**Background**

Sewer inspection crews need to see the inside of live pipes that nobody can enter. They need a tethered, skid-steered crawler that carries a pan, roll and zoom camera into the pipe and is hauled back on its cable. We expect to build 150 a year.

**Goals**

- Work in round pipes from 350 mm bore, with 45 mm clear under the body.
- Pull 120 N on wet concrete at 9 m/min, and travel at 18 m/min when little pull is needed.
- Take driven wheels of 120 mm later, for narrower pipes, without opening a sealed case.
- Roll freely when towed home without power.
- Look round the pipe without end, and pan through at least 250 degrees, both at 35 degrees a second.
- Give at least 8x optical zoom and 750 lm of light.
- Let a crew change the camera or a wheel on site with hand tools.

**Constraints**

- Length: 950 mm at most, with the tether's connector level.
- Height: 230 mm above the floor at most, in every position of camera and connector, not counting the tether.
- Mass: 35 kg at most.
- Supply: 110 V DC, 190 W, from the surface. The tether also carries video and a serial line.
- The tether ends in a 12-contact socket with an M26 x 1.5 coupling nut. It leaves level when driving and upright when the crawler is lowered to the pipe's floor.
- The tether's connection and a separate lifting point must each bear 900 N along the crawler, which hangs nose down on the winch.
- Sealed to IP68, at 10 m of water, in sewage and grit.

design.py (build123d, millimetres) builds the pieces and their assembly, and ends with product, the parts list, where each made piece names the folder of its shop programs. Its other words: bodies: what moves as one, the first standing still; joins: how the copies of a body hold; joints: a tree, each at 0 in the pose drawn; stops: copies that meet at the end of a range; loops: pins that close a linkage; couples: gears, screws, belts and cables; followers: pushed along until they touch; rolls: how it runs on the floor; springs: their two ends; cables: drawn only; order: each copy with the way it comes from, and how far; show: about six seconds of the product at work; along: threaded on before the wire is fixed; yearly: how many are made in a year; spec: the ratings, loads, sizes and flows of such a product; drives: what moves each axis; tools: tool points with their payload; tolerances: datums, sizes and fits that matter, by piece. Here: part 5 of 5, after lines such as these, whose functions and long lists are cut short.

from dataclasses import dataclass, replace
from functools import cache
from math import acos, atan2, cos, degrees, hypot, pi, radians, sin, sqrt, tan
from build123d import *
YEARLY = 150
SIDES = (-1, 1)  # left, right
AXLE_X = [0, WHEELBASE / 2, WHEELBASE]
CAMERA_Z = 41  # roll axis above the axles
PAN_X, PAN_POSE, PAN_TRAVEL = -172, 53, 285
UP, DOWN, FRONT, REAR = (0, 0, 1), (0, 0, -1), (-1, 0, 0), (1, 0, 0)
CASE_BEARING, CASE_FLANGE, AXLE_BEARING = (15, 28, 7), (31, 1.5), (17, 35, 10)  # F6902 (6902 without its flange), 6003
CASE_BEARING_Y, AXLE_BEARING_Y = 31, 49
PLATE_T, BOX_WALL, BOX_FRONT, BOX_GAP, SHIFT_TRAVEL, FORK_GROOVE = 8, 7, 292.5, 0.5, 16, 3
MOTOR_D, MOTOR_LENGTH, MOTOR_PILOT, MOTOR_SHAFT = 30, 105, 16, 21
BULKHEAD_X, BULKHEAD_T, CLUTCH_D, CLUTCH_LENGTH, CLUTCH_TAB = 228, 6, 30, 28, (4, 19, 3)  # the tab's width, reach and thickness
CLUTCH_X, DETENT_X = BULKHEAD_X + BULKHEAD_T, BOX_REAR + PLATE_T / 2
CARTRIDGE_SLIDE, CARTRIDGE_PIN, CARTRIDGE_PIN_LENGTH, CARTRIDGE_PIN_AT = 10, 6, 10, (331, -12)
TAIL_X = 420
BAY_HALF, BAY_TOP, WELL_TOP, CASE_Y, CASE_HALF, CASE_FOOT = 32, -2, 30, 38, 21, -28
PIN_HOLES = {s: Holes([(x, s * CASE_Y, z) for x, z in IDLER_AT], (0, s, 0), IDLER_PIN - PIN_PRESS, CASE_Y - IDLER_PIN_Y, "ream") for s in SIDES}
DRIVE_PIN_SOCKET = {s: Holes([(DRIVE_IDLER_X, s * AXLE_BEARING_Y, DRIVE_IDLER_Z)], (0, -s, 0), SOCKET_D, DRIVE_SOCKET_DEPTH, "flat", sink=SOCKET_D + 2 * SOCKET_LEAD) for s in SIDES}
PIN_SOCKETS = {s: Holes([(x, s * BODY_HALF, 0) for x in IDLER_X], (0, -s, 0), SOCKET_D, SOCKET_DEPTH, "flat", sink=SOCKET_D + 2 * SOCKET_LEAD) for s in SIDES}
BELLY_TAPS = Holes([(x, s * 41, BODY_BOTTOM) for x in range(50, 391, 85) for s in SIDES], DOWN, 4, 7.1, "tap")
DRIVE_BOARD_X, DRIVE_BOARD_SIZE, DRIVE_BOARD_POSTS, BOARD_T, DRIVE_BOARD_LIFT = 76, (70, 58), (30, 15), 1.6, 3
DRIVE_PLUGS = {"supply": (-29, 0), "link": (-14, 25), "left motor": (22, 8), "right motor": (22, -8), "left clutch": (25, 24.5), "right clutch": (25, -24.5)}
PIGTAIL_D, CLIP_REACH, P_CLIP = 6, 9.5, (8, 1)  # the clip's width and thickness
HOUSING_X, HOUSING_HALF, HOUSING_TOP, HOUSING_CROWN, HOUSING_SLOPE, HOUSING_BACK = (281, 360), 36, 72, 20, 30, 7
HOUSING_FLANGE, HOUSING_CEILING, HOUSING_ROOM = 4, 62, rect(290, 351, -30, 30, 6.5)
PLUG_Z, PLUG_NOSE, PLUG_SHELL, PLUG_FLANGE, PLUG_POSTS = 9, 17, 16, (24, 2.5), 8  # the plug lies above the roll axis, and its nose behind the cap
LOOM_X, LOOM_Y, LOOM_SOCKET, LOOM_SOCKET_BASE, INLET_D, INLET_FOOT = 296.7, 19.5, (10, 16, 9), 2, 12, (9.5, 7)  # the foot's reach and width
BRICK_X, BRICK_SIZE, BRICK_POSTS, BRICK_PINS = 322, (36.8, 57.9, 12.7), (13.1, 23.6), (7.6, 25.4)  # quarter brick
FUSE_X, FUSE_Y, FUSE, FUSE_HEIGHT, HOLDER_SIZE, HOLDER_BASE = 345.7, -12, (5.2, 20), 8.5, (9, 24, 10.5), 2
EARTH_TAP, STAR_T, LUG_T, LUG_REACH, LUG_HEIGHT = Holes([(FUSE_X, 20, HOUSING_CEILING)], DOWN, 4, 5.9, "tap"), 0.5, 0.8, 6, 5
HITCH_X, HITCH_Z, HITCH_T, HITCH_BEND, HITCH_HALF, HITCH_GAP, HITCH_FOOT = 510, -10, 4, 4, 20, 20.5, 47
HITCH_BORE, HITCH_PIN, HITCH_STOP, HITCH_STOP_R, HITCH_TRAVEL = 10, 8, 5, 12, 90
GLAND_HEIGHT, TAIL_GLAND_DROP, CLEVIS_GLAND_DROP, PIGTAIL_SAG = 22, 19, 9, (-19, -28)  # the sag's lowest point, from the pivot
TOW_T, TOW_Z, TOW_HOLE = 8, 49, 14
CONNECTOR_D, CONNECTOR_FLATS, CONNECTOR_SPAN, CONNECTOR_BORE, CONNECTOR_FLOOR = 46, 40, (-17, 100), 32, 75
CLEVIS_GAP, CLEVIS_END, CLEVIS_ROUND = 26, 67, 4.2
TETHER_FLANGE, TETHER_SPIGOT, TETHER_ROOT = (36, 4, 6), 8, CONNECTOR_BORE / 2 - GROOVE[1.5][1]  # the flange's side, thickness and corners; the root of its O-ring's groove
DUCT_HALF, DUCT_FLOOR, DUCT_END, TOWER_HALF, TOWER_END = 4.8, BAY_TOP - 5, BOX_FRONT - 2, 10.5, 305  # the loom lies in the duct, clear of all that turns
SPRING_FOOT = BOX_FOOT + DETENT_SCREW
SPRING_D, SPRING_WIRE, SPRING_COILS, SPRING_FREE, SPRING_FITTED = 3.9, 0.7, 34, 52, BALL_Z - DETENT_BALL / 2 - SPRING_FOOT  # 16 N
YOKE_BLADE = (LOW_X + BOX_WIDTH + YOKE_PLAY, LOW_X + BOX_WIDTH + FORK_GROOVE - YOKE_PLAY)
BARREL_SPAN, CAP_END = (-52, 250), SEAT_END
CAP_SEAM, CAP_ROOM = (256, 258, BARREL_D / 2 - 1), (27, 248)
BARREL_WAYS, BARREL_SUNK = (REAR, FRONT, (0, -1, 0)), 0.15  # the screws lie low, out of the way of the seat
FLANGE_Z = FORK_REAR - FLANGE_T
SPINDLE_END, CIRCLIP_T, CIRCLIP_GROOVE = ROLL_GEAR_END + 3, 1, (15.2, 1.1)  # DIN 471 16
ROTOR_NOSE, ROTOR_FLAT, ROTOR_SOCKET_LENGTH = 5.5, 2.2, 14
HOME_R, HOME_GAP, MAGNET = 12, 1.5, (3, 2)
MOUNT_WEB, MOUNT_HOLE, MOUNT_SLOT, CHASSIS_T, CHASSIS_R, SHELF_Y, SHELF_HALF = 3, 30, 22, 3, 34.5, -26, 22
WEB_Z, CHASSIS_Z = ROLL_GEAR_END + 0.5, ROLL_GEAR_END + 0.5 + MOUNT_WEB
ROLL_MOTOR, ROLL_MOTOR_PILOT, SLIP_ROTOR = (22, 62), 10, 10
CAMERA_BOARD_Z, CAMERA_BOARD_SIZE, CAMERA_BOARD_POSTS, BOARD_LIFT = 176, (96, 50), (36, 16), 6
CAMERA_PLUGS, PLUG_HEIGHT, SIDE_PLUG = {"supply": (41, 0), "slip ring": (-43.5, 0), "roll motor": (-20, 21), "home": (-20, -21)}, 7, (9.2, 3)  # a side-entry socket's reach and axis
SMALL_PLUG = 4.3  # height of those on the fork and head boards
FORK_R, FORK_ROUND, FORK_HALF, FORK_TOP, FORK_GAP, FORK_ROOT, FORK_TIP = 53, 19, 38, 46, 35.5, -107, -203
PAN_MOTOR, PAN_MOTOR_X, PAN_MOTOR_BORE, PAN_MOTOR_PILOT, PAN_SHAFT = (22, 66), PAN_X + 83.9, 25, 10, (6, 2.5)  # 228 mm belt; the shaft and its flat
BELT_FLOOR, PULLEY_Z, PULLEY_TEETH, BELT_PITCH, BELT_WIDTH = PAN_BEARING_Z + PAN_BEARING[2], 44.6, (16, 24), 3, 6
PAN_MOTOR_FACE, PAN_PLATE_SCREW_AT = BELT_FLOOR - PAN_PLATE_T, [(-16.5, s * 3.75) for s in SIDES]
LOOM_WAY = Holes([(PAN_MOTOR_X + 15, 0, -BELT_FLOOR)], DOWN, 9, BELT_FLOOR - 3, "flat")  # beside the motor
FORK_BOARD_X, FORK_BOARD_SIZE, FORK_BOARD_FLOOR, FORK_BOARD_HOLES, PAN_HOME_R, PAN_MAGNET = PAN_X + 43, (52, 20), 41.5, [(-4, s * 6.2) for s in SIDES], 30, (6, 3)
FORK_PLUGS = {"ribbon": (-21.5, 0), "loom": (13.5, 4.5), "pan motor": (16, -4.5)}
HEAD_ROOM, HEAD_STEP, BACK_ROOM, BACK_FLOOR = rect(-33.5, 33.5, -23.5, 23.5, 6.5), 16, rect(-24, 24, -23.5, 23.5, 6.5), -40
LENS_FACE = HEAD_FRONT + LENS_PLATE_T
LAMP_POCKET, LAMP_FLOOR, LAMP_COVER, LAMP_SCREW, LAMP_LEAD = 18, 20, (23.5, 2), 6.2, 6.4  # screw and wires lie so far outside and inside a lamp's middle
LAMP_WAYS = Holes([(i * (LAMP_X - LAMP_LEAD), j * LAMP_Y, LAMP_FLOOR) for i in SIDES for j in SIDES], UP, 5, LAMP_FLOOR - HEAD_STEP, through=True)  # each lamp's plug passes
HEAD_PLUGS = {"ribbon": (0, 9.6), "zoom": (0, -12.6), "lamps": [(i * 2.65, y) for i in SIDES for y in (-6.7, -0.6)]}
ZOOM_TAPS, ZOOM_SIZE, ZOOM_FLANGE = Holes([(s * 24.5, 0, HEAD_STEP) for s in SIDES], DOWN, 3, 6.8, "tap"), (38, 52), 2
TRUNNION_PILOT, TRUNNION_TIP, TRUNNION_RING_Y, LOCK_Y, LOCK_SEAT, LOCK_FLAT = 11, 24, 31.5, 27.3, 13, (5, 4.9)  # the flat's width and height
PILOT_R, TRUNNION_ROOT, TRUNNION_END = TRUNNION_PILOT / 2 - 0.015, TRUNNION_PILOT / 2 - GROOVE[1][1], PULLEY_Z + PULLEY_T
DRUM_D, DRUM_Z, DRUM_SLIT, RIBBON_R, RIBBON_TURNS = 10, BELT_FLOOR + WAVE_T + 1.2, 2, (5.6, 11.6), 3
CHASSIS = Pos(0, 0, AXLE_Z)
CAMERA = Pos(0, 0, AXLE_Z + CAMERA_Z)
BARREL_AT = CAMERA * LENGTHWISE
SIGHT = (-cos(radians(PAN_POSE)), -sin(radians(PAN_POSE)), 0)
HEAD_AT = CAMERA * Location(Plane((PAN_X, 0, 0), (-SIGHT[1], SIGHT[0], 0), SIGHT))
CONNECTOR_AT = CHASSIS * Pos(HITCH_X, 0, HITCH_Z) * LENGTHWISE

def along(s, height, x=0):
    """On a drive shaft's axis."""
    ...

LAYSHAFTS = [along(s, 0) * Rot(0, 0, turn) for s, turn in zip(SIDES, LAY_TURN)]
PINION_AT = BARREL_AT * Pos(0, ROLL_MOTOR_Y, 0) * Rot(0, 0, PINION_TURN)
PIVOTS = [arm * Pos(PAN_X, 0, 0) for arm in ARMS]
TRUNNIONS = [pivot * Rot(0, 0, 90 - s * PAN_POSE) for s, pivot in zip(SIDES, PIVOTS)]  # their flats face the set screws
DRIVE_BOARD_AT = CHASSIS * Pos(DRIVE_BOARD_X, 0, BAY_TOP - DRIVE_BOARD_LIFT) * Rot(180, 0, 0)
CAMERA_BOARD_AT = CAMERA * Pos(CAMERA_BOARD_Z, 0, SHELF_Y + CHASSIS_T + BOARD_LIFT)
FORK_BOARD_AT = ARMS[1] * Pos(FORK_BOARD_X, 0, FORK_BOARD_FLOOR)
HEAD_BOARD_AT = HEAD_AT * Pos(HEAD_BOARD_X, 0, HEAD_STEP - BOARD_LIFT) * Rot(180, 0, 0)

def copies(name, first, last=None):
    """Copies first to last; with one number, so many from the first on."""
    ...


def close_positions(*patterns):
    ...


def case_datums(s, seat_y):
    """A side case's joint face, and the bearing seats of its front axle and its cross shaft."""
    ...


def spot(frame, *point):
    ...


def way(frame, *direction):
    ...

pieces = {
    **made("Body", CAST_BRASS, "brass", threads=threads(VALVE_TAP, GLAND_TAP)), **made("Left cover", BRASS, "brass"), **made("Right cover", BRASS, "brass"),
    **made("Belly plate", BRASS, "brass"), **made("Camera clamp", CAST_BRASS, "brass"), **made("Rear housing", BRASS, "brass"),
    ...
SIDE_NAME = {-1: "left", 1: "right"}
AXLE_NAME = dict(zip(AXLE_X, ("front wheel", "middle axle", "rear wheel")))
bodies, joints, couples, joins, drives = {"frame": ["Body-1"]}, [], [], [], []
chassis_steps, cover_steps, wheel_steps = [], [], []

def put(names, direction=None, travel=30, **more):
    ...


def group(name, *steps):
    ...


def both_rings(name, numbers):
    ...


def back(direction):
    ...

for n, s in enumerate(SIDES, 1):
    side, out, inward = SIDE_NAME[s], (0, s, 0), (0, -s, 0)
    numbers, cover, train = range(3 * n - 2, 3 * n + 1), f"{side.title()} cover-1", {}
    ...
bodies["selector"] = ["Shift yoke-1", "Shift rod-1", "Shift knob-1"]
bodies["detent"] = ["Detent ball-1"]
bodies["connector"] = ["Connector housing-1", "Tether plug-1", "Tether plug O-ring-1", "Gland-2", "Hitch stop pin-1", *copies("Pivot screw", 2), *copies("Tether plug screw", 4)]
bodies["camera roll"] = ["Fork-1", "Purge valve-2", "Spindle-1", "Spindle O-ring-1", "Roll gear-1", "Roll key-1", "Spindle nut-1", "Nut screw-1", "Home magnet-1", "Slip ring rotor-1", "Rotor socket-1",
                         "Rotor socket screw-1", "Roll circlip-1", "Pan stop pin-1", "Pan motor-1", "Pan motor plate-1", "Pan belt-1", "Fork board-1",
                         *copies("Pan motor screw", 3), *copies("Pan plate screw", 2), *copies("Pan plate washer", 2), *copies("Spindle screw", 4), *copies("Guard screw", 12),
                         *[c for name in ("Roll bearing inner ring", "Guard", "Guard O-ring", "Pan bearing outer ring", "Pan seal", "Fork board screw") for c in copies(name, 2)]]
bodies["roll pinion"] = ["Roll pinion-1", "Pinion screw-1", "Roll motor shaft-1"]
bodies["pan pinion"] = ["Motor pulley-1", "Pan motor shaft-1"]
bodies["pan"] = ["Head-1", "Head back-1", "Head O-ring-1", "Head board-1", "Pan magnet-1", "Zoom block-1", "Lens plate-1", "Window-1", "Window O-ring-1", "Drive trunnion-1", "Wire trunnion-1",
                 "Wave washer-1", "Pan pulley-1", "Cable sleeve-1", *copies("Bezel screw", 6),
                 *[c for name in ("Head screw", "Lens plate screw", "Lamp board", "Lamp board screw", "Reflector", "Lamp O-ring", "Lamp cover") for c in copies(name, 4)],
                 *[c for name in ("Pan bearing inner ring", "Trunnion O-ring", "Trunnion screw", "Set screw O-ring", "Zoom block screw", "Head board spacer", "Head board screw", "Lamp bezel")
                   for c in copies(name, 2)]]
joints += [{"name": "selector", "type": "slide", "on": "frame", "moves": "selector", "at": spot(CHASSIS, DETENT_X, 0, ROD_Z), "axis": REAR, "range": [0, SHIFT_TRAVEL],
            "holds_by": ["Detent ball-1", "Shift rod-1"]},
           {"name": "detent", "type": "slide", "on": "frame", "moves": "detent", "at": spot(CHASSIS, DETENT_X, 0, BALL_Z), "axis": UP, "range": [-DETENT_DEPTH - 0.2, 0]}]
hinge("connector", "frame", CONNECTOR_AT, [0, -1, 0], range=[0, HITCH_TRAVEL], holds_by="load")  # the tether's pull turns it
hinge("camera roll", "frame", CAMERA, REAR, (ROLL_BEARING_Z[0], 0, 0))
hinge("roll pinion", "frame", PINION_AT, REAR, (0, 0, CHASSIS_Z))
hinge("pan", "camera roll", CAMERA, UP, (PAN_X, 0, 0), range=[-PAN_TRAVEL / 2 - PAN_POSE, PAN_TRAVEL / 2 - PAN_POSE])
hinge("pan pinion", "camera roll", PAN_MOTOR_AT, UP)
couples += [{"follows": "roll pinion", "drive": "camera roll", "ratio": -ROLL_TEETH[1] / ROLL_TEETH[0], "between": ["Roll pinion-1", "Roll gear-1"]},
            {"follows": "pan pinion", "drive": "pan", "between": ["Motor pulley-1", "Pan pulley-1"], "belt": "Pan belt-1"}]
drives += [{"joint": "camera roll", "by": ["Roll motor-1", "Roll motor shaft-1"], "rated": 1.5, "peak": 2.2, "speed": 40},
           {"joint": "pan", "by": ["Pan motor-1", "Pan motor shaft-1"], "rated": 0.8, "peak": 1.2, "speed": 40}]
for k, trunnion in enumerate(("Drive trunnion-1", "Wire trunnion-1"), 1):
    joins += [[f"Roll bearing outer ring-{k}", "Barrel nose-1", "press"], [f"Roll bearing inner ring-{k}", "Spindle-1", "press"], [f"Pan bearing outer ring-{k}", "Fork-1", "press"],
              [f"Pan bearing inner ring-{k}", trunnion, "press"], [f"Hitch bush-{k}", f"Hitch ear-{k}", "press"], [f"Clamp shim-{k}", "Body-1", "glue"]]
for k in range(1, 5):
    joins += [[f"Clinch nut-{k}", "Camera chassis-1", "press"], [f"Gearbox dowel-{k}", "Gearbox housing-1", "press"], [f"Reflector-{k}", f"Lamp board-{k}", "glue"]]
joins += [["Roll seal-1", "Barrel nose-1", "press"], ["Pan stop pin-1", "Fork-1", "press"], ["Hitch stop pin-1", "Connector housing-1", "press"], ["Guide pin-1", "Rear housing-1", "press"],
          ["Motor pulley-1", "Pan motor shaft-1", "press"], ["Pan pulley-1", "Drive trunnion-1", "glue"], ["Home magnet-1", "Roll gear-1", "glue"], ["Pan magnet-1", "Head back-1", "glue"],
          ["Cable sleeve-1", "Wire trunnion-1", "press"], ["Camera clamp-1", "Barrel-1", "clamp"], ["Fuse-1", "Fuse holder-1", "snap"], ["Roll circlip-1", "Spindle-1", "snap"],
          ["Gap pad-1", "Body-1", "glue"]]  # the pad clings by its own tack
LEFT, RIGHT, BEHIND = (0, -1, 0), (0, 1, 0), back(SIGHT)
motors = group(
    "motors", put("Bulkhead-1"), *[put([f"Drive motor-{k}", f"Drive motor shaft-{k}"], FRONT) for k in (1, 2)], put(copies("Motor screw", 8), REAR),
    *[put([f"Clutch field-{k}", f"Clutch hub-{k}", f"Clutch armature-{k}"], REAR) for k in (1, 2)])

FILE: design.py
cartridge = group(
    "cartridge", put("Gearbox housing-1"), put(copies("Gearbox dowel", 2), REAR), put(copies("Gearbox dowel", 3, 4), FRONT),
    put(both_rings("Layshaft", (1, 2)) + both_rings("Input", (1, 2)), REAR, 50), put(copies("Layshaft shim", 2), REAR, 50), put(copies("Layshaft", 2), REAR, 50),
    group("sliding gears", put("Shift yoke-1"), put(copies("High gear", 2), REAR), put(copies("Low gear", 2), FRONT)), put("@sliding gears", REAR, 60),
    *[step for k in (1, 2) for step in (group(f"input {k}", put(f"Input shaft-{k}"), put(f"Low pinion-{k}", FRONT, 60), put(f"High pinion-{k}", REAR)), put(f"@input {k}", REAR, 100))],
    group("plate", put("Gearbox plate-1"), put(both_rings("Pinion", (1, 2)) + both_rings("Input", (3, 4)), FRONT)), put("@plate", REAR), put(copies("Gearbox plate screw", 4), REAR),
    put(copies("Bevel pinion", 2), REAR), *[put(f"Bevel pin-{k}", way(shaft, 0, -s, 0), 15) for k, (s, shaft) in enumerate(zip(SIDES, LAYSHAFTS), 1)],
    motors, put("@motors", FRONT, 40), put(copies("Bulkhead screw", 3), FRONT, 120))
housing = group(
    "rear housing", put("Rear housing-1"), put("Converter-1", DOWN), put(copies("Converter screw", 4), DOWN), put("Camera socket-1", FRONT), put(copies("Socket screw", 4), FRONT),
    put("Guide pin-1", FRONT), put(["Inlet socket-1", "Loom socket-1"], DOWN), put(copies("Loom socket screw", 2), DOWN),
    *[put(f"{name}-1", DOWN) for name in ("Fuse holder", "Fuse holder screw", "Fuse", "Earth lug", "Earth washer", "Earth screw")])
connector = group(
    "connector", put("Connector housing-1"), put("Gland-2", FRONT, 100),
    group("tether plug", put("Tether plug-1"), put("Tether plug O-ring-1", FRONT, 15)), put("@tether plug", REAR), put(copies("Tether plug screw", 4), REAR))
# Lamps, zoom block and ribbon are plugged into the head board, and the ribbon's end is pushed out of the lower bore, before the back is screwed on.
head = group(
    "head", put("Head-1"), *[put(copies(name, count), SIGHT) for name, count in (
        ("Lamp board", 4), ("Lamp board screw", 4), ("Reflector", 4), ("Lamp O-ring", 4), ("Lamp cover", 4), ("Lamp bezel", 2), ("Bezel screw", 6))],
    *[put(copies(name, count), BEHIND, 60) for name, count in (("Zoom block", 1), ("Zoom block screw", 2), ("Head board spacer", 2), ("Head board", 1), ("Head board screw", 2), ("Head O-ring", 1))],
    group("head back", put("Head back-1"), put("Pan magnet-1", DOWN)), put("@head back", BEHIND, 40), put(copies("Head screw", 4), BEHIND, 40))
spindle = group("spindle", put("Spindle-1"), put("Rotor socket-1", REAR), put("Rotor socket screw-1", LEFT, 15))
pan_drive = group("pan drive", put("Pan motor plate-1"), put(["Pan motor-1", "Pan motor shaft-1"], DOWN), put(copies("Pan motor screw", 3), UP), put("Motor pulley-1", UP))
# The wire trunnion slides over the ribbon. Ribbon, pan motor and the spindle's loom are plugged into the fork board before the lower guard closes it in.
fork = group(
    "fork", put("Fork-1"), put("Purge valve-2", RIGHT), *[step for k, side in ((1, UP), (2, DOWN)) for step in (put(f"Pan seal-{k}", side), put(both_rings("Pan", [k]), side))],
    put("Fork board-1", DOWN), put(copies("Fork board screw", 2), DOWN),
    head, put("@head", FRONT, 120), put("Wave washer-1", DOWN),
    *[step for k, name, side in ((1, "Drive trunnion", UP), (2, "Wire trunnion", DOWN))
      for step in (group(name.lower(), put(f"{name}-1"), put(f"Trunnion O-ring-{k}", back(side), 15)), put(f"@{name.lower()}", side))],
    put("Cable sleeve-1", DOWN), put("Pan stop pin-1", DOWN), put(copies("Trunnion screw", 2), SIGHT, 50),
    put([*copies("Set screw O-ring", 2), "Window O-ring-1"], SIGHT), put("Window-1", SIGHT), put("Lens plate-1", SIGHT), put(copies("Lens plate screw", 4), SIGHT),
    put("Pan pulley-1", UP), pan_drive, put("@pan drive", UP, 90), put("Pan belt-1", in_place="wound"),  # looped over both pulleys with the plate slid forward
    put(copies("Pan plate washer", 2), UP), put(copies("Pan plate screw", 2), UP),  # tightened with the belt levered tight
    put("Spindle O-ring-1", REAR), spindle, put("@spindle", REAR), put(copies("Spindle screw", 4), REAR),
    *[step for k, side in ((1, UP), (2, DOWN)) for step in (put(f"Guard O-ring-{k}", side), put(f"Guard-{k}", side), put(copies("Guard screw", 6 * k - 5, 6 * k), side))])
nose = group(
    "barrel nose", put("Barrel nose-1"), put(both_rings("Roll", [1]), FRONT), put("Roll seal-1", FRONT), put(both_rings("Roll", [2]), REAR), put("Barrel O-ring-1", REAR))
roll_drive = group(
    "roll drive", put("Roll mount-1"), put(["Roll motor-1", "Roll motor shaft-1"], REAR), put(copies("Roll motor screw", 3), FRONT), put("Roll pinion-1", FRONT),
    put("Pinion screw-1", way(PINION_AT, 0, 1, 0), 15))
camera_chassis = group(
    "camera chassis", put("Camera chassis-1"), put(copies("Clinch nut", 4), DOWN), put("Home sensor-1", REAR),
    put(copies("Board spacer", 4), UP), put("Camera board-1", UP), put(copies("Camera board screw", 4), UP))
# The end cap is held beside the barrel's mouth while its lead is plugged in; the lead's loop then lies over the board.
camera = group(
    "camera", fork, put("@fork"), nose, put("@barrel nose", REAR, 80), put("Spindle nut-1", REAR), put("Nut screw-1", UP, 15),
    put("Roll key-1", RIGHT, 10), put("Roll gear-1", REAR), put("Roll circlip-1", REAR, 10), put("Home magnet-1", REAR),
    roll_drive, put("@roll drive", REAR), camera_chassis, put("@camera chassis", REAR, 80), put(copies("Chassis screw", 4), REAR),
    put(["Slip ring-1", "Slip ring rotor-1"], REAR), put(copies("Slip ring screw", 2), REAR), put("Barrel-1", REAR, 300),
    group("end cap", put("End cap-1"), put("Camera plug-1", REAR), put(copies("Plug screw", 4), REAR), put("Barrel O-ring-2", FRONT)), put("@end cap", REAR),
    *[put([f"Barrel screw-{k}", f"Barrel screw-{k + 3}"], way(BARREL_AT, *w)) for k, w in enumerate(BARREL_WAYS, 1)])
order = [
    put("Body-1"), *chassis_steps, *cover_steps, put("Gland-1", REAR), put("Cable clip-1", DOWN, 90), put("Cable clip screw-1", DOWN, 90),
    put(copies("Drive board spacer", 4), DOWN, 60), put("Gap pad-1", DOWN, 60), put("Drive board-1", DOWN, 60), put(copies("Drive board screw", 4), DOWN, 60),
    put("Housing O-ring-1", UP), housing, put("@rear housing", UP), put(copies("Housing screw", 6), UP, 50), put("Purge valve-1", UP),
    cartridge, put("@cartridge", path=[[-CARTRIDGE_SLIDE, 0, 0], [0, 0, -90]]), put(copies("Cartridge screw", 2), DOWN, 60),
    put("Rod O-ring-1", REAR), put("Tow eye-1", REAR), put(copies("Tow eye screw", 2), REAR), put("Shift rod-1", REAR, 140), put("Shift knob-1", REAR),
    put("Detent ball-1", DOWN, 80), put("Detent spring-1", DOWN, 80), put("Detent screw-1", DOWN),
    put("Belly O-ring-1", DOWN), put("Belly plate-1", DOWN), put(copies("Belly screw", len(BELLY_TAPS.at)), DOWN),
    *[step for k, side in ((1, LEFT), (2, RIGHT)) for step in (group(f"ear {k}", put(f"Hitch ear-{k}"), put(f"Hitch bush-{k}", side)), put(f"@ear {k}", REAR))],
    put(copies("Ear screw", 4), REAR), connector, put("@connector", REAR, 60), put("Hitch stop pin-1", LEFT), put("Pivot screw-1", LEFT), put("Pivot screw-2", RIGHT),
    put(copies("Clamp shim", 2), UP, 50), camera, put("@camera", FRONT, 340), put("Camera clamp-1", UP, 60), put(copies("Tail screw", 2), UP, 50), put(copies("Clamp screw", 4), UP, 50), *wheel_steps]


def cable(d, colour, *stops):
    """Each stop: body, frame, point and direction in that frame."""
    return {"d": d, "finish": colour + " plastic", "through": [[body, spot(frame, *point), way(frame, *direction)] for body, frame, point, direction in stops]}


def fixed(point, direction, frame=CHASSIS):
    return "frame", frame, point, direction


def plug(board, place):
    return fixed((*place, BOARD_T + PLUG_HEIGHT), DOWN, board)


def to_drive_board(y, z, name):
    """Forward over the motors, and round the drive board's edge to one of its plugs."""
    (x, across_board), edge = DRIVE_PLUGS[name], DRIVE_BOARD_X + DRIVE_BOARD_SIZE[0] / 2
    return [fixed((CLUTCH_X - 2, y, z), FRONT), fixed((edge + 16, y, z), FRONT), fixed((edge + 6, y, -20), DOWN), fixed((edge - 4, y - across_board / 4, -32), FRONT),
            *[fixed((DRIVE_BOARD_X + x + 14, -across_board, -32), FRONT)] * (x < 0), plug(DRIVE_BOARD_AT, DRIVE_PLUGS[name])]


def brick_pin(i, j, direction):
    """The converter's input pins are on the left, its output pins on the right."""
    return fixed((BRICK_X + i * BRICK_PINS[0], j * BRICK_PINS[1], HOUSING_CEILING - BRICK_SIZE[2]), direction)


def fuse_tag(s, direction):
    return fixed((FUSE_X, FUSE_Y + s * (HOLDER_SIZE[1] / 2 - 1), HOUSING_CEILING - HOLDER_SIZE[2]), direction)


def socket_pin(s, dx, dy, direction):
    """On the inlet (left) or the loom socket (right); dy counts outward."""
    return fixed((LOOM_X + dx, s * (LOOM_Y + dy), HOUSING_CEILING - LOOM_SOCKET[2]), direction)


def loom_run(y, name):
    """From the loom socket over the gearbox's shoulder, and along its duct."""
    return [socket_pin(1, y, 5.5, DOWN), fixed((297 + y, 21, 36), (-0.1, -0.3, -1)), fixed((287, 15 + y, 25.5), (-1, -0.6, -0.2)), fixed((280.5, 5 + y, 18), (0, -0.6, -1)),
            fixed((281.5, y, 5), DOWN), fixed((272, y, DUCT_FLOOR + 2.5), FRONT), *to_drive_board(y, DUCT_FLOOR + 2.5, name)]


def rolling(*stops):
    return [("camera roll", CAMERA, *stop) for stop in stops]


def panning(*stops):
    return [("pan", HEAD_AT, *stop) for stop in stops]


def fork_plug(name, direction, aside=0):
    x, y = FORK_PLUGS[name]
    return "camera roll", FORK_BOARD_AT, (x, y + aside, BOARD_T + SMALL_PLUG), direction


def head_plug(place, direction, aside=0):
    return "pan", HEAD_BOARD_AT, (place[0], place[1] + aside, BOARD_T + SMALL_PLUG), direction


def ribbon_edge(aside):
    """From the fork board inward round the drum, a stop at each quarter turn; then up the trunnion to the head board."""
    count, z = 4 * RIBBON_TURNS, (DRUM_Z + TRUNNION_END) / 2 + aside
    spots = [(RIBBON_R[1] + (RIBBON_R[0] - RIBBON_R[1]) * k / count, radians(45 + 90 * k)) for k in range(count + 1)]
    return [fork_plug("ribbon", FRONT, aside), *[("camera roll", PIVOTS[1], (r * cos(a), r * sin(a), z), (-sin(a), cos(a), 0)) for r, a in spots],
            ("pan", TRUNNIONS[1], (DRUM_D / 2, 0, z), FRONT), ("pan", TRUNNIONS[1], (-aside, 0, BELT_FLOOR), DOWN),
            *panning(((-aside, -TRUNNION_TIP - 1, 0), RIGHT), ((6, -21.3, aside), REAR), ((19, -21.3, aside), REAR)), head_plug(HEAD_PLUGS["ribbon"], DOWN, aside)]


def lamp_lead(place, x, y, aside):
    """The left lamps' leads pass over the zoom block."""
    over = [((16, 21.3, aside), FRONT), ((-18, 21.3, aside), FRONT)] if x < 0 else [((32, y * 0.7 + aside, 4), (0, y, 12))]
    return [head_plug(place, UP, aside), *panning(*over, ((x, y + aside, HEAD_STEP - 2), UP), ((x, y + aside, LAMP_FLOOR), UP))]


# Supply rails, all:
#   110 V DC, 1.5 A: from the surface through the 12-pin tether plug, the pigtail, the round inlet socket and a 3.15 A fuse to the converter. The stop button
#     at the surface cuts it: the motors stop and the clutches open. The earth core ends on a screw of its own in the rear housing;
#     the connector's housing is earthed by the plug's shell.
#   24 V, 8 A: from the converter, which limits its current, through the oblong loom socket to the drive board (supply plug). A brake chopper holds it under 27 V.
#     Two H-bridges, limited to 3.3 A each and 5 A together, and fused at 4 A each, drive the wheel motors (motor plugs); two switches feed the clutches at 0.17 A each (clutch plugs).
#   24 V, 0.8 A with RS-485: from the drive board's link plug, fused at 2 A, through the camera socket and plug to the camera board.
#   12 V, 1.2 A: made on the camera board, for the two axis H-bridges and the zoom block.
#   0.67 A at 12 V: from the camera board's lamp driver through all four LEDs in series, for 8 W and about 900 lm.
#   5 V: made on the drive board and the camera board, for their controllers and pressure sensors, the camera motors' encoders and the home switches.
#   The roll motor and its encoder, and the roll home switch, have plugs on the camera board. The pan motor and its encoder are reached through the slip ring
#     and the fork board, the zoom block and the lamps from there through the ribbon and the head board. Video and RS-485 run from the pigtail to the camera socket.
# Body and camera are each charged with dry air to 0.7 bar; their boards report its loss to the surface.
# A cable with several cores is drawn as one, out and return together, and its plug is left off; the ribbon is drawn by its thickness, along both edges
SOCKET_TAIL, UNDER_GUARD, CLIP_Z = HOUSING_X[0] + 12, -FORK_TOP - 3.6, WELL_TOP - P_CLIP[1] - PIGTAIL_D / 2
SERVICE_LOOP = [((195, -14, 14), FRONT), ((181, 0, 14), RIGHT), ((195, 14, 14), REAR), ((231, 12, 10), (1, -0.1, -0.2)), ((243, 6, -1.5), (0, -0.5, -1))]  # the end cap's lead is 190 long
cables = [
    cable(PIGTAIL_D, "black", *[("connector", CONNECTOR_AT, (0, -CLEVIS_GLAND_DROP, z), DOWN) for z in (CONNECTOR_SPAN[1] - TETHER_SPIGOT, CLEVIS_END - GLAND_HEIGHT)],
          fixed((HITCH_X + PIGTAIL_SAG[0], 0, HITCH_Z + PIGTAIL_SAG[1]), FRONT), *[fixed((TAIL_X + dx, 0, HITCH_Z - TAIL_GLAND_DROP), FRONT) for dx in (GLAND_HEIGHT, -8)],
          fixed((389, -4, -6), (0, -0.2, 1)), fixed((389, -5.5, 2), (0, -0.2, 1)), fixed((365, -CLIP_REACH, CLIP_Z), FRONT),
          fixed((354, -CLIP_REACH, CLIP_Z), FRONT), fixed((339, -13, 36), (-1, -0.3, 0.8)), fixed((310, -21, 40), (-1, -0.1, 0)), socket_pin(-1, 0, 2.2, UP)),
    cable(1.6, "red", socket_pin(-1, 2.2, -4.4, DOWN), fixed((312, -10, 45.5), REAR), fixed((338, -2, 45.5), REAR), fuse_tag(1, UP)),
    cable(1.6, "red", fuse_tag(-1, DOWN), fixed((337.5, -24.2, 45), FRONT), brick_pin(1, -1, UP)),
    cable(1.6, "black", socket_pin(-1, 4.4, -2, DOWN), fixed((312, -18, 45), (1, -0.7, 0)), brick_pin(-1, -1, UP)),
    cable(1.6, "#9fbf2a", socket_pin(-1, 0, -5, DOWN), fixed((312, -4, 43.5), (1, 0.5, 0)), fixed((338, 12, 45), (1, 0.3, 0)),
          fixed((FUSE_X, EARTH_TAP.at[0][1] - LUG_REACH, HOUSING_CEILING - LUG_HEIGHT), UP)),
    cable(2.5, "blue", socket_pin(-1, -3, -3.4, DOWN), fixed((299, -8, 46.5), (0.3, 1, 0)), fixed((SOCKET_TAIL, -3, CAMERA_Z + PLUG_Z), FRONT)),
    cable(2.5, "grey", socket_pin(1, -2.5, -5.5, DOWN), fixed((299, 8, 46.5), (0.3, -1, 0)), fixed((SOCKET_TAIL, 3, CAMERA_Z + PLUG_Z), FRONT)),
    cable(2.2, "red", brick_pin(-1, 1, DOWN), fixed((307, 21, 45), (-1, -0.5, 0)), socket_pin(1, 3, -3.5, UP)),
    cable(2.2, "black", brick_pin(1, 1, DOWN), fixed((312, 17, 43), (-1, -0.3, 0)), socket_pin(1, 2, -6, UP)),
    cable(2.2, "red", *loom_run(3, "supply")), cable(2.2, "black", *loom_run(0.5, "supply")), cable(3, "grey", *loom_run(-2.6, "link")),
    *[cable(2, "yellow", fixed((CLUTCH_X + 5, s * 4.8, -10.5), (-1, -0.6 * s, 0)), *to_drive_board(s * 2, -10.3, f"{SIDE_NAME[s]} clutch")) for s in SIDES],
    *[cable(3.5, "red", fixed((BULKHEAD_X - MOTOR_LENGTH, s * 15.5, -28), FRONT), fixed((DRIVE_BOARD_X + 34, s * 12, -28), (-1, -0.2 * s, 0)),
            plug(DRIVE_BOARD_AT, DRIVE_PLUGS[f"{SIDE_NAME[s]} motor"])) for s in SIDES],
    cable(3.5, "grey", *[fixed(point, direction, CAMERA) for point, direction in (((CAP_END - 13, 0, PLUG_Z), FRONT), ((CAP_ROOM[1], 0, PLUG_Z), FRONT), *SERVICE_LOOP)],
          fixed((CAMERA_PLUGS["supply"][0] + SIDE_PLUG[0], 0, BOARD_T + SIDE_PLUG[1]), FRONT, CAMERA_BOARD_AT)),
    cable(3.5, "grey", fixed((CHASSIS_Z + ROLL_MOTOR[1], 5, 20), REAR, CAMERA), fixed((CAMERA_BOARD_Z - 37, 16, 10), (1, 0.3, -0.4), CAMERA), plug(CAMERA_BOARD_AT, CAMERA_PLUGS["roll motor"])),
    *[cable(1.2, colour, fixed((CHASSIS_Z + CHASSIS_T + 16, 0, 1.4 * k - HOME_R), REAR, CAMERA), fixed((CAMERA_BOARD_Z - 33, -21, 4 + 1.4 * k), REAR, CAMERA),
            plug(CAMERA_BOARD_AT, (CAMERA_PLUGS["home"][0] + 2 * k, CAMERA_PLUGS["home"][1]))) for k, colour in ((-1, "black"), (0, "yellow"), (1, "red"))],
    cable(3.5, "grey", fixed((CHASSIS_Z + CHASSIS_T + 22, 0, 0), REAR, CAMERA), fixed((CAMERA_BOARD_Z - 55, 0, 3.6), REAR, CAMERA), plug(CAMERA_BOARD_AT, CAMERA_PLUGS["slip ring"])),
    cable(3.2, "grey", *rolling(((SPINDLE_END - ROTOR_SOCKET_LENGTH, 0, 0), FRONT), ((FLANGE_Z - 3, 0, 0), FRONT), ((LOOM_WAY.at[0][0], 0, -10), DOWN), ((LOOM_WAY.at[0][0], 0, -41), DOWN),
                                ((PAN_MOTOR_X + 6.5, -1.5, UNDER_GUARD), FRONT), ((FORK_BOARD_X + 22, -4.5, UNDER_GUARD), FRONT)), fork_plug("loom", (-1, 0, -0.6))),
    *[cable(1.2, colour, *rolling(((PAN_MOTOR_X, y, PAN_MOTOR_FACE - PAN_MOTOR[1]), DOWN), ((PAN_MOTOR_X, y, -40), DOWN), ((PAN_MOTOR_X - 10, y, UNDER_GUARD), FRONT),
                                  ((FORK_BOARD_X + 24, y, UNDER_GUARD), FRONT)), fork_plug("pan motor", (-1, 0, -0.6), 4.5 - y)) for y, colour in ((3.2, "red"), (4.5, "grey"), (5.8, "black"))],
    *[cable(0.3, colour, *ribbon_edge(aside)) for aside, colour in ((-2, "red"), (2, "black"))],
    cable(2, "blue", head_plug(HEAD_PLUGS["zoom"], UP), *panning(((ZOOM_SIZE[0] / 2, 12, -12), FRONT))),
    *[cable(0.9, colour, *lamp_lead(place, x, y, aside)) for place, (x, y, _) in zip(HEAD_PLUGS["lamps"], LAMP_WAYS.at) for aside, colour in ((-0.5, "red"), (0.5, "black"))],
]

product = {
    "name": "Pipe inspection camera crawler", "yearly": YEARLY, "pieces": pieces, "bodies": bodies, "joins": joins, "joints": joints, "couples": couples, "drives": drives,
    "loops": [{"between": [f"{SIDE_NAME[s]} sliding gears", "selector"], "at": spot(along(s, 0, sum(YOKE_BLADE) / 2), 0, 0, 0), "axis": REAR} for s in SIDES],
    "stops": [{"joint": "selector", "at": 0, "between": ["Shift yoke-1", "Gearbox housing-1"]}, {"joint": "selector", "at": SHIFT_TRAVEL, "between": ["Shift yoke-1", "Gearbox plate-1"]},
              *[{"joint": "connector", "at": end, "between": ["Hitch stop pin-1", "Hitch ear-1"]} for end in (0, HITCH_TRAVEL)],
              *[{"joint": "pan", "at": s * PAN_TRAVEL / 2 - PAN_POSE, "between": ["Head-1", "Pan stop pin-1"]} for s in SIDES]],
    "followers": [{"joint": "detent", "between": ["Detent ball-1", "Shift rod-1"], "toward": 1}],
    "springs": [{"copy": "Detent spring-1", "from": ["frame", spot(CHASSIS, DETENT_X, 0, SPRING_FOOT)], "to": ["detent", spot(CHASSIS, DETENT_X, 0, SPRING_FOOT + SPRING_FITTED)]}],
    "rolls": {"along": FRONT, "wheels": [[f"{SIDE_NAME[s]} {AXLE_NAME[x]}", f"Tyre-{k}"] for k, (s, x) in enumerate([(s, x) for s in SIDES for x in AXLE_X[::2]], 1)]},
    "tools": [{"on": "Lens plate-1", "at": spot(HEAD_AT, 0, 0, LENS_FACE), "payload_kg": 0}],
    "cables": cables, "order": order,
    "tolerances": {"Body": {"datums": case_datums(-1, CASE_BEARING_Y + CASE_BEARING[2] / 2), "features": close_positions(*PIN_HOLES.values())},
                   **{f"{SIDE_NAME[s].title()} cover": {"datums": case_datums(s, AXLE_BEARING_Y + CASE_BEARING[2] / 2), "features": close_positions(DRIVE_PIN_SOCKET[s], PIN_SOCKETS[s])} for s in SIDES}},
    "show": [{"move": {"pan": -PAN_POSE}, "seconds": 0.7}, {"light": True, "seconds": 0.2}, {"move": {"roll": 400}, "seconds": 1.6},
             {"move": {"pan": 90 - PAN_POSE}, "seconds": 0.7}, {"move": {"camera roll": 360}, "seconds": 2}, {"move": {"pan": -90 - PAN_POSE}, "seconds": 0.9},
             {"move": {"pan": 0, "roll": 0, "connector": 60}, "seconds": 1.4}],
    "spec": {"grams": 28000, "volts": 110, "watts": 190, "ip": 68,
             "loads": [{"on": "Tow eye-1", "newtons": 900, "way": REAR, "at": spot(CHASSIS, TAIL_X, 0, TOW_Z + TOW_HOLE / 2)},  # hung nose down, with a jerk
                       {"on": "Connector housing-1", "newtons": 900, "way": REAR, "at": spot(CONNECTOR_AT, 0, 0, CONNECTOR_SPAN[1])}]},
}
